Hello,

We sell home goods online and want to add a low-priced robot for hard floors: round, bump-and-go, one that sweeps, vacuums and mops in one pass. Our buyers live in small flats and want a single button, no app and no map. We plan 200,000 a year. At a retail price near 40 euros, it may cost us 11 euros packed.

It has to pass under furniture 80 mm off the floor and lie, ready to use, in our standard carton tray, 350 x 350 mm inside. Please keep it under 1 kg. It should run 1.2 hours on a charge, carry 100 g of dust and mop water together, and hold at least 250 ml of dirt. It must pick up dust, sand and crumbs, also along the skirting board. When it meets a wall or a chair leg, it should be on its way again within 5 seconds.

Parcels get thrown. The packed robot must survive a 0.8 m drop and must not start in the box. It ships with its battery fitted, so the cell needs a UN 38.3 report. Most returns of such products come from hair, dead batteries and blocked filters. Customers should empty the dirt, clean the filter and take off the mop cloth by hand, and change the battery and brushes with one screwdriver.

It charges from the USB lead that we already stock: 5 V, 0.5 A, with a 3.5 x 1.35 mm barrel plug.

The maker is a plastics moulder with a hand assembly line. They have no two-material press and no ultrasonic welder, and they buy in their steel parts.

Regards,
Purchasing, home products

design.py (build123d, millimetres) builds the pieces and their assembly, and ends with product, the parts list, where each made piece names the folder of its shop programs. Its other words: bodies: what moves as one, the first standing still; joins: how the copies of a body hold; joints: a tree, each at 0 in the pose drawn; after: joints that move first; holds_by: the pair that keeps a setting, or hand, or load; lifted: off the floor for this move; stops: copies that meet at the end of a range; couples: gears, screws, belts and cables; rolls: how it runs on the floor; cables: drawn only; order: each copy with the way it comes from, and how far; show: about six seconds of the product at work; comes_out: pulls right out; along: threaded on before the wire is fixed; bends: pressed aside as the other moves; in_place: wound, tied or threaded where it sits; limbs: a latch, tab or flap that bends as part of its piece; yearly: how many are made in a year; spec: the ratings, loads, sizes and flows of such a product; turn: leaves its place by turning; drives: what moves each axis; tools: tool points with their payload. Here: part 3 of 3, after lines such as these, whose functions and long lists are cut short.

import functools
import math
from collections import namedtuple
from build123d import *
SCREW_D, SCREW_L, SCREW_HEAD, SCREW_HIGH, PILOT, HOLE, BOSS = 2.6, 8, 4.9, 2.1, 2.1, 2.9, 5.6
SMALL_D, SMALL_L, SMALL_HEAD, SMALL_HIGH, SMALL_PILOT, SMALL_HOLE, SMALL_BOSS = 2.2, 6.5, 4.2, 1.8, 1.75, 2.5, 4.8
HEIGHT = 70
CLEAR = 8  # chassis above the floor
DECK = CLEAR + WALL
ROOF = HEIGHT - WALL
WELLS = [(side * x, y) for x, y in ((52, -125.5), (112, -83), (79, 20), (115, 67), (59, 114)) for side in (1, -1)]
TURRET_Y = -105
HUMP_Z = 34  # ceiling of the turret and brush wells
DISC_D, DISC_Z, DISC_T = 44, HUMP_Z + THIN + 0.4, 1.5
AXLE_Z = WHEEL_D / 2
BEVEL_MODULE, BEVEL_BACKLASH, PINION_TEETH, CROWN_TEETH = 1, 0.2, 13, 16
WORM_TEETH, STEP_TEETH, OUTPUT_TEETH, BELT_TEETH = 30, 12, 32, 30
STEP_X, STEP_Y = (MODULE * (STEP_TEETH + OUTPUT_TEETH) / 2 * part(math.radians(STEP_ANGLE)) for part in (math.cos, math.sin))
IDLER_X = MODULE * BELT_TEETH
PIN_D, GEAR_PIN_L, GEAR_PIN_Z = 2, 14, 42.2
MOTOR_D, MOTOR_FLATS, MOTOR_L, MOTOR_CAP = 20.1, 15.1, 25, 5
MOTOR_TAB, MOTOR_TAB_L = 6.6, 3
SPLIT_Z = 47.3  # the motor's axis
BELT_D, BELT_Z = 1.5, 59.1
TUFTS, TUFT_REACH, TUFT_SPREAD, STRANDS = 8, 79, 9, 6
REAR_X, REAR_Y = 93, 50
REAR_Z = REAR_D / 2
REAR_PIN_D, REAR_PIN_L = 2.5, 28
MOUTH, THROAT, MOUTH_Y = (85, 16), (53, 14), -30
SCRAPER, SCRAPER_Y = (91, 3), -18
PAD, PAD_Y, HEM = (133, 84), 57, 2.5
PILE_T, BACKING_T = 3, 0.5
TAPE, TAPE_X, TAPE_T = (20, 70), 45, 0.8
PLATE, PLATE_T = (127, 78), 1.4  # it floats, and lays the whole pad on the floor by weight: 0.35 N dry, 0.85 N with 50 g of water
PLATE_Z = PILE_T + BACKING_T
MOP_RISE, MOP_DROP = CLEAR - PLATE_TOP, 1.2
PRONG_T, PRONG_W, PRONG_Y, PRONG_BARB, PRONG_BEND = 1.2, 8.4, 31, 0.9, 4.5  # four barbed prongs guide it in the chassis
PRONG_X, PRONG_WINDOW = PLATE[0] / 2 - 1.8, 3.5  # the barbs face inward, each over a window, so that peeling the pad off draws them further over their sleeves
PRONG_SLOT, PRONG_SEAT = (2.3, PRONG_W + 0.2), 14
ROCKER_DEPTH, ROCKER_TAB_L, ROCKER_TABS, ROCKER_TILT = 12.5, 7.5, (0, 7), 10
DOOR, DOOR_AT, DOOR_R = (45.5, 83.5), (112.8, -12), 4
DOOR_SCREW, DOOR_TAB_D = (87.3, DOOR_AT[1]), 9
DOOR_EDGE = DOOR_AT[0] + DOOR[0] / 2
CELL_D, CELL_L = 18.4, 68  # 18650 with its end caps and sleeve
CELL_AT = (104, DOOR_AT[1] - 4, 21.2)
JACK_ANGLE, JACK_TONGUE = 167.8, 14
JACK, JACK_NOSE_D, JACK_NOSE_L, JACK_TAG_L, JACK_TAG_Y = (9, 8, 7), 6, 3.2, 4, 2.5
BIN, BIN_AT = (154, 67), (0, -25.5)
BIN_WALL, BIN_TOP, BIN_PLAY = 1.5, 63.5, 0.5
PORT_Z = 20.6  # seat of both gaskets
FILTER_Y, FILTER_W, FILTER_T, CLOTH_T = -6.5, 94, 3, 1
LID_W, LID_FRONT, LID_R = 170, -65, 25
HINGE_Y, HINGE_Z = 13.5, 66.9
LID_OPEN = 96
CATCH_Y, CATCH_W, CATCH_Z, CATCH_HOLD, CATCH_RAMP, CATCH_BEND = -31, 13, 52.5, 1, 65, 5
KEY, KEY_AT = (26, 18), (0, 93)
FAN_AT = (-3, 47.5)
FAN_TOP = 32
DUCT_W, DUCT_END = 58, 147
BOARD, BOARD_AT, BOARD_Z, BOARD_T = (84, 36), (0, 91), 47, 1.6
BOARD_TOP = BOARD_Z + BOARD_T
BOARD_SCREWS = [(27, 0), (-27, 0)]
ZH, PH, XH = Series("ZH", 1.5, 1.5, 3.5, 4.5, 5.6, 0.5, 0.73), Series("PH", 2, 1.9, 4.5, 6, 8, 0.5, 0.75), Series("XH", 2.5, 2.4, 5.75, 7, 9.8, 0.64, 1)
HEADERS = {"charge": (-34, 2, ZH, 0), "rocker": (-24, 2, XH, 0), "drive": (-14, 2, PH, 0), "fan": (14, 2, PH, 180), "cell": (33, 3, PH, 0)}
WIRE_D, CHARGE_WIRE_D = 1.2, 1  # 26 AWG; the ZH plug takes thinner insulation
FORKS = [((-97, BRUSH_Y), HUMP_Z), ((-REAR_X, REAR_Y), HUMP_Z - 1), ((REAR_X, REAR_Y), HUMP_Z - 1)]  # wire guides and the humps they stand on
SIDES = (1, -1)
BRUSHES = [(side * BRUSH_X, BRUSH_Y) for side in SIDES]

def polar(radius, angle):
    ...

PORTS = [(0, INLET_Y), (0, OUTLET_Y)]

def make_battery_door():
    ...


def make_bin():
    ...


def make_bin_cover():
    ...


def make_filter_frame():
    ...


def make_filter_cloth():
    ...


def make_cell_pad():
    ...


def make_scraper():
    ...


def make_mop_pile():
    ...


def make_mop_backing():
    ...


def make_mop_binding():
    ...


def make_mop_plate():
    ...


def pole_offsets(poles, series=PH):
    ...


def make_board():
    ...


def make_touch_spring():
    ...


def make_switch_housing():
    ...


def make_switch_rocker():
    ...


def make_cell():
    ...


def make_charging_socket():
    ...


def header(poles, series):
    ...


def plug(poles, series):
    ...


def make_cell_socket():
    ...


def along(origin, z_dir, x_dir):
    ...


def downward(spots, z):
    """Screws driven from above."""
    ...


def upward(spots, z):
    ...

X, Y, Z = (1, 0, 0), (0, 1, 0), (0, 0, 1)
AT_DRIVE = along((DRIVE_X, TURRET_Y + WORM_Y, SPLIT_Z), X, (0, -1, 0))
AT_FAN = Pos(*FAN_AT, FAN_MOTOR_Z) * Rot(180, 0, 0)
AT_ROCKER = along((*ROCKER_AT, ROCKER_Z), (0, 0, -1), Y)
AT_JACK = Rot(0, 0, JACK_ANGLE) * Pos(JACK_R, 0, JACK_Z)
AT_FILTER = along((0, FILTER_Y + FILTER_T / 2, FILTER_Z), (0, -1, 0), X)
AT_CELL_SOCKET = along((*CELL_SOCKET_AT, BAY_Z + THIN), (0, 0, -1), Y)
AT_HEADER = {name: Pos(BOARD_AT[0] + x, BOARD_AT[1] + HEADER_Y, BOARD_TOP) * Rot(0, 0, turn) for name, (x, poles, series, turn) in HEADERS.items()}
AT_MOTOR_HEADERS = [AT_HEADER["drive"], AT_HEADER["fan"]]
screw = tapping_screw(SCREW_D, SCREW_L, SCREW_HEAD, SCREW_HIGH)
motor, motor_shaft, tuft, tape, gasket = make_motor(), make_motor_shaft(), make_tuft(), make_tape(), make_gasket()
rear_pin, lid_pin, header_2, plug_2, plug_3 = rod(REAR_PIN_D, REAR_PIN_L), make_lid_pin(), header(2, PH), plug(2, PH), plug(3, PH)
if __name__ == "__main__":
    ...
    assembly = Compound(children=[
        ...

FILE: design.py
        *[Pos(*port, PORT_Z) * gasket for port in PORTS],  # Gasket
        Pos() * make_bin(),  # Bin-1
        Pos() * make_bin_cover(),  # Bin cover-1
        AT_FILTER * make_filter_frame(),  # Filter frame-1
        AT_FILTER * Pos(0, 0, FILTER_T - CLOTH_T) * make_filter_cloth(),  # Filter cloth-1
        Pos(*BOARD_AT, BOARD_Z) * make_board(),  # Board-1
        *[Pos(*BOARD_AT) * place * screw for place in downward(BOARD_SCREWS, BOARD_TOP)],  # Board screw
        Pos(*KEY_AT, BOARD_TOP) * make_touch_spring(),  # Touch spring-1
        *[place * header_2 for place in AT_MOTOR_HEADERS],  # Header
        *[place * plug_2 for place in AT_MOTOR_HEADERS],  # Plug
        AT_HEADER["charge"] * header(2, ZH),  # Charge header-1
        AT_HEADER["charge"] * plug(2, ZH),  # Charge plug-1
        AT_HEADER["rocker"] * header(2, XH),  # Rocker header-1
        AT_HEADER["rocker"] * plug(2, XH),  # Rocker plug-1
        AT_HEADER["cell"] * header(3, PH),  # Cell header-1
        *[place * plug_3 for place in (AT_HEADER["cell"], AT_CELL_SOCKET)],  # Cell plug
        AT_CELL_SOCKET * make_cell_socket(),  # Cell socket-1
        along(CELL_AT, Y, X) * make_cell(),  # Cell-1
        Pos(*CELL_AT[:2], DECK) * make_cell_pad(),  # Cell pad-1
        Pos() * make_battery_door(),  # Battery door-1
        upward([DOOR_SCREW], DECK + 0.2)[0] * screw,  # Door screw-1
        AT_ROCKER * make_switch_housing(),  # Switch housing-1
        AT_ROCKER * make_switch_rocker(),  # Switch rocker-1
        AT_JACK * make_charging_socket(),  # Charging socket-1
        Pos(0, SCRAPER_Y) * make_scraper(),  # Scraper-1
        Pos(0, PAD_Y) * make_mop_pile(),  # Mop pile-1
        Pos(0, PAD_Y, PILE_T) * make_mop_backing(),  # Mop backing-1
        Pos(0, PAD_Y) * make_mop_binding(),  # Mop binding-1
        *[Pos(side * TAPE_X, PAD_Y, PLATE_Z) * tape for side in SIDES],  # Loop tape
        *[Pos(side * TAPE_X, PAD_Y, PLATE_Z + TAPE_T) * tape for side in SIDES],  # Hook tape
        Pos(0, PAD_Y) * make_mop_plate(),  # Mop plate-1
    ])


# ---------------------------------------------------------------- product


def copies(name, last, first=1):
    return [f"{name}-{k}" for k in range(first, last + 1)]


def made(name, material, finish, **more):
    return {name: {"folder": name.lower().replace(" ", "_"), "material": material, "finish": finish, **more}}


def bought(name, what, finish, material=None, grams=None, **more):
    return {name: {"bought": what, "finish": finish, **({"material": material, "grams": grams} if material else {}), **more}}


def put(names, way=Z, travel=40):
    return {"put": names.split(", ") if isinstance(names, str) else names, "from": way, "travel": travel}


def hinge(name, on, at, axis, **more):
    return {"name": name, "type": "hinge", "on": on, "moves": name, "at": at, "axis": axis, **more}


def catch(name, side):
    near, far = sorted(side * (LID_W / 2 + x) for x in (-1.8, 2))
    box = [(near, CATCH_Y - CATCH_W / 2 - 0.5, CATCH_Z - 4.5), (far, CATCH_Y + CATCH_W / 2 + 0.5, ROOF - 0.5)]
    return {"name": name, "of": "Lid-1", "box": box, "at": (side * (LID_W / 2 - 0.7), CATCH_Y, ROOF - 0.5), "axis": (0, side, 0), "range": [0, CATCH_BEND]}


def prong(name, side, way):
    root = (side * (PRONG_X + PRONG_T / 2), way * PRONG_Y, PLATE_Z + PLATE_T + 0.3)
    box = [(root[0] - 2, root[1] - PRONG_W / 2 - 0.5, root[2]), (root[0] + 2, root[1] + PRONG_W / 2 + 0.5, PRONG_SEAT + 5)]
    return {"name": name, "of": "Mop plate-1", "box": box, "at": root, "axis": (0, side, 0), "range": [0, PRONG_BEND]}


def lead(colour, *way, d=WIRE_D):
    """A 26 AWG wire. Each stop is a place with a direction, or a place that the wire passes on its way from the last to the next."""
    places = [Vector(stop[0] if len(stop) == 2 else stop) for stop in way]
    headings = [stop[1] if len(stop) == 2 else tuple((places[k + 1] - places[k - 1]).normalized()) for k, stop in enumerate(way)]
    return {"d": d, "finish": f"{colour} plastic", "through": [["frame", tuple(place), heading] for place, heading in zip(places, headings)]}


def point(place, x=0, y=0, z=0):
    return tuple(round(v, 2) for v in (place * Pos(x, y, z)).position)


def pole(header_name, k):
    x, poles, series, turn = HEADERS[header_name]
    return point(AT_HEADER[header_name], pole_offsets(poles, series)[k], 0, series.mated), Z


def motor_tab(place, side):
    """Side 1 is the tag with the plus mark: with plus there, the motor turns clockwise seen from its shaft."""
    return point(place, side * MOTOR_TAB, 0, 0.3 - MOTOR_L - MOTOR_TAB_L)


def in_fork(fork, level):
    """Wires lie one above the other in a guide."""
    return (*fork[0], HUMP_Z + 2.5 + 1.5 * level), FRONT


def over_wheel(side, level):
    return (side * 78, 76 - level, 46 + 1.5 * level), in_fork(FORKS[1 if side < 0 else 2], level)


BACK, FRONT, DOWN, RIGHT = Y, (0, -1, 0), (0, 0, -1), (-1, 0, 0)
BLACK, WHITE, IVORY = "#1c1c1e plastic", "#f4f4f2 plastic", "#eeeadc plastic"
ACETAL, SCREW, SMALL_SCREW = "acetal (POM)", f"TAPPING {SCREW_D}x{SCREW_L}", f"TAPPING {SMALL_D}x{SMALL_L}"
MOTOR, SWITCH = "small brushed DC motor 130, 3.7 V, 13000 rpm, with varistor ring and finely knurled shaft", "rectangular rocker switch 21 x 15, cut-out 19.2 x 13, 1-pole, 6 A"
HOOK_AND_LOOP = "hook-and-loop tape 20 x 70, hook side self-adhesive"
LEFT_TUFTS, RIGHT_TUFTS = copies("Tuft", TUFTS), copies("Tuft", 2 * TUFTS, TUFTS + 1)
TURRET_AXIS = (0, TURRET_Y, DISC_Z)
CELL_LEADS = ("red", "black", "white")
BOARD_HEADERS = [*copies("Header", 2), "Charge header-1", "Rocker header-1", "Cell header-1"]
BOARD_PLUGS = [*copies("Plug", 2), "Charge plug-1", "Rocker plug-1", "Cell plug-1"]
CATCHES = {"left catch": 1, "right catch": -1}
PRONGS = {"left rear prong": (1, 1), "left front prong": (1, -1), "right rear prong": (-1, 1), "right front prong": (-1, -1)}

# The motor gives 0.7 mN m at 10,500 rpm and, on this supply, 3 mN m at stall; worm and spur gears pass on 40% of it.
# Of the shaft's 22 mN m, brushes and belts take 9; the rest pulls with 0.9 N, against 0.3 N of drag with a dry mop and 0.85 N with a wet one.
MOTOR_RPM, MOTOR_TORQUE, MOTOR_STALL, EFFICIENCY = 10500, 0.0007, 0.003, 0.4
SHAFT_RATIO, CROWN_RATIO = WORM_TEETH * OUTPUT_TEETH / STEP_TEETH, CROWN_TEETH / PINION_TEETH  # 80 x 1.23: the wheels turn at 107 rpm, for 0.18 m/s, and the brushes at 115


def drive(joint, motor_number, ratio, efficiency):
    rated, peak = (round(torque * ratio * efficiency, 4) for torque in (MOTOR_TORQUE, MOTOR_STALL))
    return {"joint": joint, "by": [f"Motor-{motor_number}", f"Motor shaft-{motor_number}"], "rated": rated, "peak": peak, "speed": round(6 * MOTOR_RPM / ratio)}


def cleaning(distance, swivel, fan, seconds):
    """The shaft turns for the distance rolled and for the turret's swivel together."""
    shaft = swivel + CROWN_RATIO * math.degrees(distance / AXLE_Z)
    return {"move": {"roll": distance, "shaft": round(shaft, 1), "fan": fan}, "seconds": seconds, "steady": True}


product = {
    "name": "Robot vacuum and mop cleaner",
    "yearly": 200000,
    "pieces": {
        **made("Chassis", "ABS", BLACK),
        **made("Top shell", "ABS", WHITE),
        **made("Lid", "ABS", WHITE),
        **made("Lid pin", "bolt steel 23MnB4", "nickel"),
        **made("Touch cap", "PC", "#9cc4f0 plastic"),
        **made("Battery door", "ABS", BLACK),
        **made("Turret", "ABS", BLACK),
        **made("Turret cap", "ABS", BLACK),
        **made("Axle", "bolt steel 23MnB4", "nickel"),
        **made("Turret shaft", "bolt steel 23MnB4", "nickel"),
        **made("Drive hub", "ABS", BLACK),
        **made("Tyre", "TPE", "black rubber"),
        **made("Rear wheel", "ABS", BLACK),
        **made("Crown gear", "PA6", IVORY),
        **made("Pinion", ACETAL, IVORY),
        **made("Output gear", ACETAL, IVORY),
        **made("Worm wheel", "PA6", IVORY),
        **made("Worm", ACETAL, IVORY),
        **made("Belt wheel", ACETAL, IVORY),
        **made("Idler wheel", "PA6", IVORY),
        **made("Gearbox base", ACETAL, BLACK),
        **made("Gearbox cover", ACETAL, BLACK),
        **made("Brush pulley", ACETAL, IVORY),
        **made("Brush cover", "ABS", BLACK),
        **made("Brush hub", "ABS", BLACK),
        **made("Fan housing", "ABS", BLACK),
        **made("Fan cover", "ABS", BLACK),
        **made("Motor clamp", "ABS", BLACK),
        **made("Impeller", ACETAL, IVORY),

        **made("Bin", "ABS", BLACK),
        **made("Bin cover", "ABS", BLACK),
        **made("Filter frame", "ABS", BLACK),
        **made("Filter cloth", "felt", "white felt"),
        **made("Gasket", "foam", "dark grey foam"),
        **made("Cell pad", "foam", "dark grey foam"),
        **made("Scraper", "TPE", "#b9c2c6 rubber"),
        **made("Mop pile", "fabric", "#dcdcdc fabric"),
        **made("Mop backing", "fabric", "white fabric"),
        **made("Mop plate", "ABS", BLACK),
        **made("Board", "FR4", "green"),
        **made("Touch spring", "spring steel", "nickel"),
        **bought("Motor", MOTOR, "zinc steel", "steel", 16.6),
        **bought("Motor shaft", MOTOR, "steel", "steel", 0.27),
        **bought("Short belt", "round drive belt 1.5 mm, NBR 70 Shore A, endless, 165 long", "#c9c9c4 rubber", "rubber NBR", 0.35, flexible=True),
        **bought("Long belt", "round drive belt 1.5 mm, NBR 70 Shore A, endless, 195 long", "#d8352a rubber", "rubber NBR", 0.41, flexible=True),
        **bought("Tuft", "nylon bristles 0.25 mm, bundle 2.5 x 70 with a fused root", "#3a3a3a plastic", "nylon bristles", 0.25, flexible=True),
        **bought("Cell", "lithium-ion cell 18650, 3.7 V 2000 mAh, with protection board, thermistor and leads", "#2f6fc0 plastic", "lithium-ion cell", 45),
        **bought("Switch housing", SWITCH, "black plastic", "pa66", 2.8),
        **bought("Switch rocker", SWITCH, "#c0281e plastic", "pa66", 0.9),
        **bought("Charging socket", "DC barrel socket 3.5 x 1.35 with mounting ears and solder tags, 5 V 1 A, for the USB lead", "black plastic", "pbt", 0.8),
        **bought("Header", "JST PH header B2B-PH-K, 2-pole, 2 A", IVORY, "pa66", 0.2),
        **bought("Plug", "JST PH plug PHR-2, 2-pole, 2 A", IVORY, "pa66", 0.1),
        **bought("Charge header", "JST ZH header B2B-ZR, 2-pole, 1 A", IVORY, "pa66", 0.1),
        **bought("Charge plug", "JST ZH plug ZHR-2, 2-pole, 1 A", IVORY, "pa66", 0.05),
        **bought("Rocker header", "JST XH header B2B-XH-A, 2-pole, 3 A", IVORY, "pa66", 0.3),
        **bought("Rocker plug", "JST XH plug XHP-2, 2-pole, 3 A", IVORY, "pa66", 0.2),
        **bought("Cell header", "JST PH header B3B-PH-K, 3-pole, 2 A", IVORY, "pa66", 0.3),
        **bought("Cell plug", "JST PH plug PHR-3, 3-pole, 2 A", IVORY, "pa66", 0.15),
        **bought("Cell socket", "snap-in panel socket for a JST PH plug, 3-pole, 2 A", IVORY, "pa66", 0.6),
        **bought("Mop binding", "polyester binding tape 8 mm", "white fabric", "fabric", 1),
        **bought("Hook tape", HOOK_AND_LOOP, "black fabric", "fabric", 0.6),
        **bought("Loop tape", HOOK_AND_LOOP, "white fabric", "fabric", 0.5),
        **bought("Thrust washer", "NYLON M3", IVORY),
        **bought("Idler washer", "ISO7089 M2.5", "zinc steel"),
        **bought("Gear pin", f"ISO2338 {PIN_D}x{GEAR_PIN_L}", "steel"),
        **bought("Rear pin", f"ISO2338 {REAR_PIN_D}x{REAR_PIN_L}", "stainless steel"),
        **{f"{name} screw": {"bought": SCREW, "finish": "zinc steel"} for name in ("Gearbox", "Cover", "Housing", "Fan", "Clamp", "Board", "Door")},
        **bought("Brush screw", SCREW, "blackened steel"),
        **bought("Shell screw", SMALL_SCREW, "blackened steel"),
        **{f"{name} screw": {"bought": SMALL_SCREW, "finish": "zinc steel"} for name in ("Cap", "Case", "Idler")},
    },
    "bodies": {
        "frame": ["Chassis-1"],
        "turret": ["Turret-1", "Turret cap-1", *copies("Cap screw", 2)],
        "axle": ["Axle-1", "Crown gear-1", *copies("Drive hub", 2), *copies("Tyre", 2)],
        "shaft": ["Turret shaft-1", "Pinion-1", "Output gear-1", "Belt wheel-1"],
        "worm wheel": ["Worm wheel-1"],
        "drive rotor": ["Motor shaft-1", "Worm-1"],
        "idler": ["Idler wheel-1"],
        "left brush": ["Brush pulley-1", "Brush hub-1", "Brush screw-1", *LEFT_TUFTS],
        "right brush": ["Brush pulley-2", "Brush hub-2", "Brush screw-2", *RIGHT_TUFTS],
        "left wheel": ["Rear wheel-1"],
        "right wheel": ["Rear wheel-2"],
        "fan": ["Motor shaft-2", "Impeller-1"],
        "lid": ["Lid-1", *copies("Lid pin", 2)],
        "bin": ["Bin-1", "Bin cover-1", "Filter frame-1", "Filter cloth-1"],
        "rocker": ["Switch rocker-1"],
        "mop": ["Mop plate-1", "Mop pile-1", "Mop backing-1", "Mop binding-1", *copies("Loop tape", 2), *copies("Hook tape", 2)],
    },
    "joins": [
        *[["Axle-1", name, "press"] for name in ("Crown gear-1", *copies("Drive hub", 2))],
        *[[f"Tyre-{k}", f"Drive hub-{k}", "press"] for k in (1, 2)],
        *[["Turret shaft-1", name, "press"] for name in ("Pinion-1", "Output gear-1", "Belt wheel-1")],
        ["Motor shaft-1", "Worm-1", "press"],
        ["Motor shaft-2", "Impeller-1", "press"],
        *[[name, "Brush hub-1", "overmould"] for name in LEFT_TUFTS],
        *[[name, "Brush hub-2", "overmould"] for name in RIGHT_TUFTS],
        *[[name, "Chassis-1", "snap"] for name in (*copies("Rear pin", 2), "Switch housing-1", "Cell socket-1")],
        ["Scraper-1", "Chassis-1", "press"],
        *[[name, "Lid-1", "press"] for name in copies("Lid pin", 2)],
        ["Touch cap-1", "Top shell-1", "glue"],
        ["Gasket-1", "Chassis-1", "glue"],
        ["Gasket-2", "Fan housing-1", "glue"],
        ["Cell pad-1", "Battery door-1", "glue"],
        ["Filter cloth-1", "Filter frame-1", "glue"],
        ["Filter frame-1", "Bin-1", "snap"],
        ["Bin cover-1", "Bin-1", "snap"],
        *[[name, "Board-1", "solder"] for name in (*BOARD_HEADERS, "Touch spring-1")],
        *[[*pair, "press"] for pair in zip(BOARD_PLUGS, BOARD_HEADERS)],  # all plugs hold by a friction detent
        ["Cell plug-2", "Cell socket-1", "press"],
        *[[name, "Mop backing-1", "sew"] for name in ("Mop pile-1", "Mop binding-1", *copies("Loop tape", 2))],
        *[[name, "Mop plate-1", "glue"] for name in copies("Hook tape", 2)],
    ],
    "joints": [
        hinge("shaft", "frame", TURRET_AXIS, Z),
        hinge("turret", "shaft", TURRET_AXIS, Z),  # free on the shaft and in the gearbox's sleeve; it swings when the wheels are blocked
        hinge("axle", "turret", (0, TURRET_Y, AXLE_Z), X),
        hinge("worm wheel", "frame", (STEP_X, TURRET_Y + STEP_Y, SPLIT_Z), Z),
        hinge("drive rotor", "frame", point(AT_DRIVE), X),
        hinge("idler", "frame", (IDLER_X, TURRET_Y, BELT_Z), Z),
        hinge("left brush", "frame", (*BRUSHES[0], BELT_Z), Z),
        hinge("right brush", "frame", (*BRUSHES[1], BELT_Z), Z),
        hinge("left wheel", "frame", (REAR_X, REAR_Y, REAR_Z), X),
        hinge("right wheel", "frame", (-REAR_X, REAR_Y, REAR_Z), X),
        hinge("fan", "frame", point(AT_FAN), Z),
        hinge("lid", "frame", (0, HINGE_Y, HINGE_Z), RIGHT, range=[0, LID_OPEN], holds_by="hand", after={name: CATCH_BEND for name in CATCHES}),  # the catches hold it shut, and a pull of 5 to 7 N at its tab draws them off their keepers
        hinge("rocker", "frame", point(AT_ROCKER, z=1), RIGHT, range=[0, 2 * ROCKER_TILT], holds_by=["Switch rocker-1", "Switch housing-1"]),
        {"name": "bin", "type": "slide", "on": "frame", "moves": "bin", "at": (*BIN_AT, BIN_TOP), "axis": Z, "range": [0, HEIGHT], "comes_out": True, "holds_by": "hand", "after": {"lid": LID_OPEN}},  # the shut lid holds it on its gaskets
        {"name": "mop", "type": "slide", "on": "frame", "moves": "mop", "at": (0, PAD_Y, CLEAR), "axis": Z, "range": [-MOP_DROP, MOP_RISE], "holds_by": "load", "lifted": True},
    ],
    "limbs": [catch(name, side) for name, side in CATCHES.items()] + [prong(name, *corner) for name, corner in PRONGS.items()],
    "stops": [{"joint": "lid", "at": at, "between": ["Lid-1", "Top shell-1"]} for at in (0, LID_OPEN)] + [{"joint": "bin", "at": 0, "between": ["Bin-1", "Chassis-1"]}]
    + [{"joint": "mop", "at": at, "between": [name, "Chassis-1"]} for at, name in ((-MOP_DROP, "left rear prong"), (MOP_RISE, "Mop plate-1"))],
    "couples": [
        {"follows": "turret", "drive": "axle", "ratio": -CROWN_RATIO, "between": ["Pinion-1", "Crown gear-1"]},
        {"follows": "worm wheel", "drive": "shaft", "ratio": -OUTPUT_TEETH / STEP_TEETH, "between": ["Worm wheel-1", "Output gear-1"]},
        {"follows": "drive rotor", "drive": "worm wheel", "ratio": -WORM_TEETH, "between": ["Worm-1", "Worm wheel-1"]},
        {"follows": "idler", "drive": "shaft", "ratio": -1, "between": ["Idler wheel-1", "Belt wheel-1"]},
        {"follows": "left brush", "drive": "idler", "between": ["Brush pulley-1", "Idler wheel-1"], "belt": "Short belt-1"},
        {"follows": "right brush", "drive": "shaft", "between": ["Brush pulley-2", "Belt wheel-1"], "belt": "Long belt-1"},
    ],
    "rolls": {"along": FRONT, "wheels": [["axle", "Tyre-1", "Tyre-2"], ["left wheel", "Rear wheel-1"], ["right wheel", "Rear wheel-2"]]},
    "bends": [[name, other] for name in LEFT_TUFTS + RIGHT_TUFTS for other in (*copies("Tyre", 2), *copies("Drive hub", 2), "Scraper-1")],
    "drives": [
        drive("shaft", 1, SHAFT_RATIO, EFFICIENCY),  # wheels, turret and both brushes
        drive("fan", 2, 1, 1),
    ],
    "tools": [{"on": "Bin-1", "at": (0, MOUTH_Y, CLEAR), "payload_kg": 0.1}],
    "order": [
        put("Chassis-1"),
        {"group": "gearbox", "steps": [
            put("Gearbox base-1"),
            put("Gear pin-1"),
            put("Thrust washer-1", DOWN),
            put("Turret-1", DOWN),
            {"group": "shaft", "steps": [put("Turret shaft-1"), put("Pinion-1", DOWN)]},
            put("@shaft", DOWN, 60),
            put("Worm wheel-1"),
            put("Output gear-1"),
            {"group": "drive motor", "steps": [put("Motor-1, Motor shaft-1"), put("Worm-1", X)]},
            put("@drive motor"),
            put("Gearbox cover-1"),
            put(copies("Case screw", 3)),
            put("Belt wheel-1"),
        ]},
        put("@gearbox", Z, 60),
        put(copies("Gearbox screw", 4)),
        {"group": "axle", "steps": [put("Axle-1"), put("Crown gear-1", RIGHT, 60), put("Drive hub-1", X), put("Drive hub-2", RIGHT), put("Tyre-1", X), put("Tyre-2", RIGHT)]},
        put("@axle", DOWN),
        put("Turret cap-1", DOWN),
        put(copies("Cap screw", 2), DOWN),
        put(copies("Brush pulley", 2), Z, 60),
        {"put": ["Long belt-1"], "in_place": "wound"},  # stretched over both pulleys before the idler closes the way
        put("Idler wheel-1"),
        {"put": ["Short belt-1"], "in_place": "wound"},  # it comes on the idler, and is then stretched over the brush pulley
        put("Idler washer-1"),
        put("Idler screw-1"),
        put(copies("Brush cover", 2)),
        put(copies("Cover screw", 4)),
        *[step for k in (1, 2) for step in ({"group": f"rear wheel {k}", "steps": [put(f"Rear wheel-{k}"), put(f"Rear pin-{k}", X)]}, put(f"@rear wheel {k}", DOWN))],
        put("Switch housing-1, Switch rocker-1", DOWN),
        put("Scraper-1, Cell socket-1", DOWN),
        put("Mop plate-1", DOWN),
        put("Charging socket-1"),  # the shell's skirt keeps it down in its slots
        put("Fan housing-1"),
        put(copies("Housing screw", 4)),
        put(copies("Gasket", 2)),
        {"group": "fan", "steps": [put("Fan cover-1"), put("Motor-2, Motor shaft-2"), put("Motor clamp-1"), put(copies("Clamp screw", 2)), put("Impeller-1", DOWN)]},
        put("@fan"),
        put(copies("Fan screw", 4)),
        {"group": "board", "steps": [put("Board-1"), put([*BOARD_HEADERS, "Touch spring-1"])]},
        put("@board"),
        put(copies("Board screw", 2)),
        put(BOARD_PLUGS),
        {"group": "top", "steps": [
            put("Top shell-1"),
            put("Touch cap-1", DOWN, 70),
            put("Lid-1"),
            {"put": ["Lid pin-1"], "path": [[14, 0, 0], [0, 0, -70]]},
            {"put": ["Lid pin-2"], "path": [[-14, 0, 0], [0, 0, -70]]},
        ]},
        {"group": "bin", "steps": [put("Bin-1"), {"group": "filter", "steps": [put("Filter frame-1"), put("Filter cloth-1", FRONT)]}, put("@filter", Z, 50), put("Bin cover-1")]},
        put("@bin", Z, 70),
        put("@top", Z, 70),
        put(copies("Shell screw", len(WELLS)), DOWN, 60),
        put("Cell-1, Cell plug-2", DOWN),
        {"group": "door", "steps": [put("Battery door-1"), put("Cell pad-1")]},
        {"put": ["@door"], "turn": {"at": (DOOR_EDGE, DOOR_AT[1], CLEAR), "axis": FRONT, "angle": 25}, "path": [[-2.7, 0, -1.3], [0, 0, -30]]},
        put("Door screw-1", DOWN),
        *[step for k, names in ((1, LEFT_TUFTS), (2, RIGHT_TUFTS)) for step in (
            {"group": f"brush {k}", "steps": [put(names), put(f"Brush hub-{k}")]},
            put(f"@brush {k}", DOWN),
        )],
        put(copies("Brush screw", 2), DOWN),
        {"group": "mop", "steps": [put("Mop backing-1"), put("Mop pile-1", DOWN), {"put": ["Mop binding-1"], "in_place": "wound"}, put("Loop tape-1, Hook tape-1"), put("Loop tape-2, Hook tape-2")]},  # the binding is folded round the edge as it is sewn
        put("@mop", DOWN),
    ],
    "show": [
        cleaning(310, 0, 5000, 1.7),
        cleaning(320, 360, 10000, 1.4),
        cleaning(500, 360, 13000, 1),
        {"move": {name: CATCH_BEND for name in CATCHES}, "seconds": 0.2},
        {"move": {"lid": LID_OPEN}, "seconds": 0.9},
        {"move": {"bin": 45}, "seconds": 0.8},
    ],
    # Supply: the cell gives 3.7 V, 1 A running and 1.9 A with the drive stalled, through the board's 1.5 A resettable fuse and its protection, which opens at 2.5 A.
    #   cell, with thermistor -> cell plug -> panel socket -> red, black and white leads -> BT1
    #   USB lead, 5 V 0.5 A -> charging socket -> red and yellow leads -> J1 (ZH, 1 A) -> TP4056 charger -> cell
    #   J2 (XH, 3 A) -> brown leads -> rocker, which breaks the switched 3.7 V rail of both motors and the regulator
    #   switched rail -> Schottky diode and 47 uF -> MCP1700 -> quiet 2.5 V rail, 5 mA, of the controller and the touch chip
    #   Q1 (AO3400A, 5.7 A), 0.1 ohm shunt -> J3 (PH, 2 A), with a 0.75 A resettable fuse against shorts -> blue and green leads -> drive motor, 0.45 A, 0.75 A at a wall, 1.0 to 1.4 A at stall
    #   Q2 (AO3400A, 5.7 A), 0.1 ohm shunt -> J4 (PH, 2 A), with a 0.75 A resettable fuse against shorts -> white and yellow leads -> fan motor, 0.55 A, 1.0 to 1.4 A at stall
    #   the fan turns clockwise seen from its shaft, with plus (yellow) on the marked tag; the drive turns anticlockwise, with plus (blue) on the unmarked one
    #   touch spring -> AT42QT1010 -> ATtiny404, which starts one motor after the other, stops and times the run, and bars it while charging;
    #   it reads both shunts and the cell's voltage, and stops the run when a motor takes over 0.85 A for 3 s or the cell falls to 3.3 V
    "cables": [
        *[lead(colour, pole("charge", k), (-46, 84 + 2 * k, 61), *over_wheel(-1, k), (-99, 33 + 2 * k, 32), (-116, 28 - 5 * k, 21), (point(AT_JACK, -JACK[0] - JACK_TAG_L, JACK_TAG_Y * (2 * k - 1), 0.5), (*polar(1, JACK_ANGLE), 0)), d=CHARGE_WIRE_D) for k, colour in enumerate(("red", "yellow"))],
        *[lead("brown", pole("rocker", k), (-36, 78 + 2 * k, 64), *over_wheel(-1, 2 + k), (-101 - 2 * k, 26, 44), (-109, ROCKER_TABS[k] - 1, 43), (point(AT_ROCKER, ROCKER_TABS[k], 0, -ROCKER_DEPTH - ROCKER_TAB_L), DOWN)) for k in (0, 1)],
        *[lead(colour, pole("drive", k), (-26, 73 + 2 * k, 64), *over_wheel(-1, 4 + k), (-95, -10, 47 + 1.5 * k), in_fork(FORKS[0], 2 + k), (-87, -107, 42 + 1.5 * k), ((-52, -117.5, SPLIT_Z), (-58, -132, SPLIT_Z))[k], (motor_tab(AT_DRIVE, 2 * k - 1), X)) for k, colour in enumerate(("blue", "green"))],
        *[lead(colour, pole("fan", 1 - k), (8 + 6 * k, 73, 64), (FAN_AT[0] + MOTOR_TAB * (2 * k - 1) + 1, 60, 63), (motor_tab(AT_FAN, 2 * k - 1), FRONT)) for k, colour in enumerate(("white", "yellow"))],
        *[lead(colour, pole("cell", k), (45, 86 - 2 * k, 63), *over_wheel(1, 2 + k), (103, 28, 45 + 1.5 * k), (118, 12 + offset, 47), (point(AT_CELL_SOCKET, offset, 0, -4), DOWN)) for k, (colour, offset) in enumerate(zip(CELL_LEADS, pole_offsets(3)))],
        *[lead(colour, (point(AT_CELL_SOCKET, offset, 0, PH.mated), DOWN), ((121, 17, 18 - offset), BACK), ((112, 24.5, 18 - offset), RIGHT), ((CELL_AT[0], CELL_AT[1] + CELL_L / 2, 18 - offset), FRONT)) for colour, offset in zip(CELL_LEADS, pole_offsets(3))],
    ],
    "spec": {
        "size": [None, None, HEIGHT],
        "grams": 870,
        "volts": 3.7,
        "watts": 3.7,
        "run_hours": 1.2,
        "flows": [{"of": "air", "in": (0, MOUTH_Y, CLEAR + 1), "out": (0, DUCT_END - 3, (PORT_Z + FAN_TOP) / 2)}],
    },
}
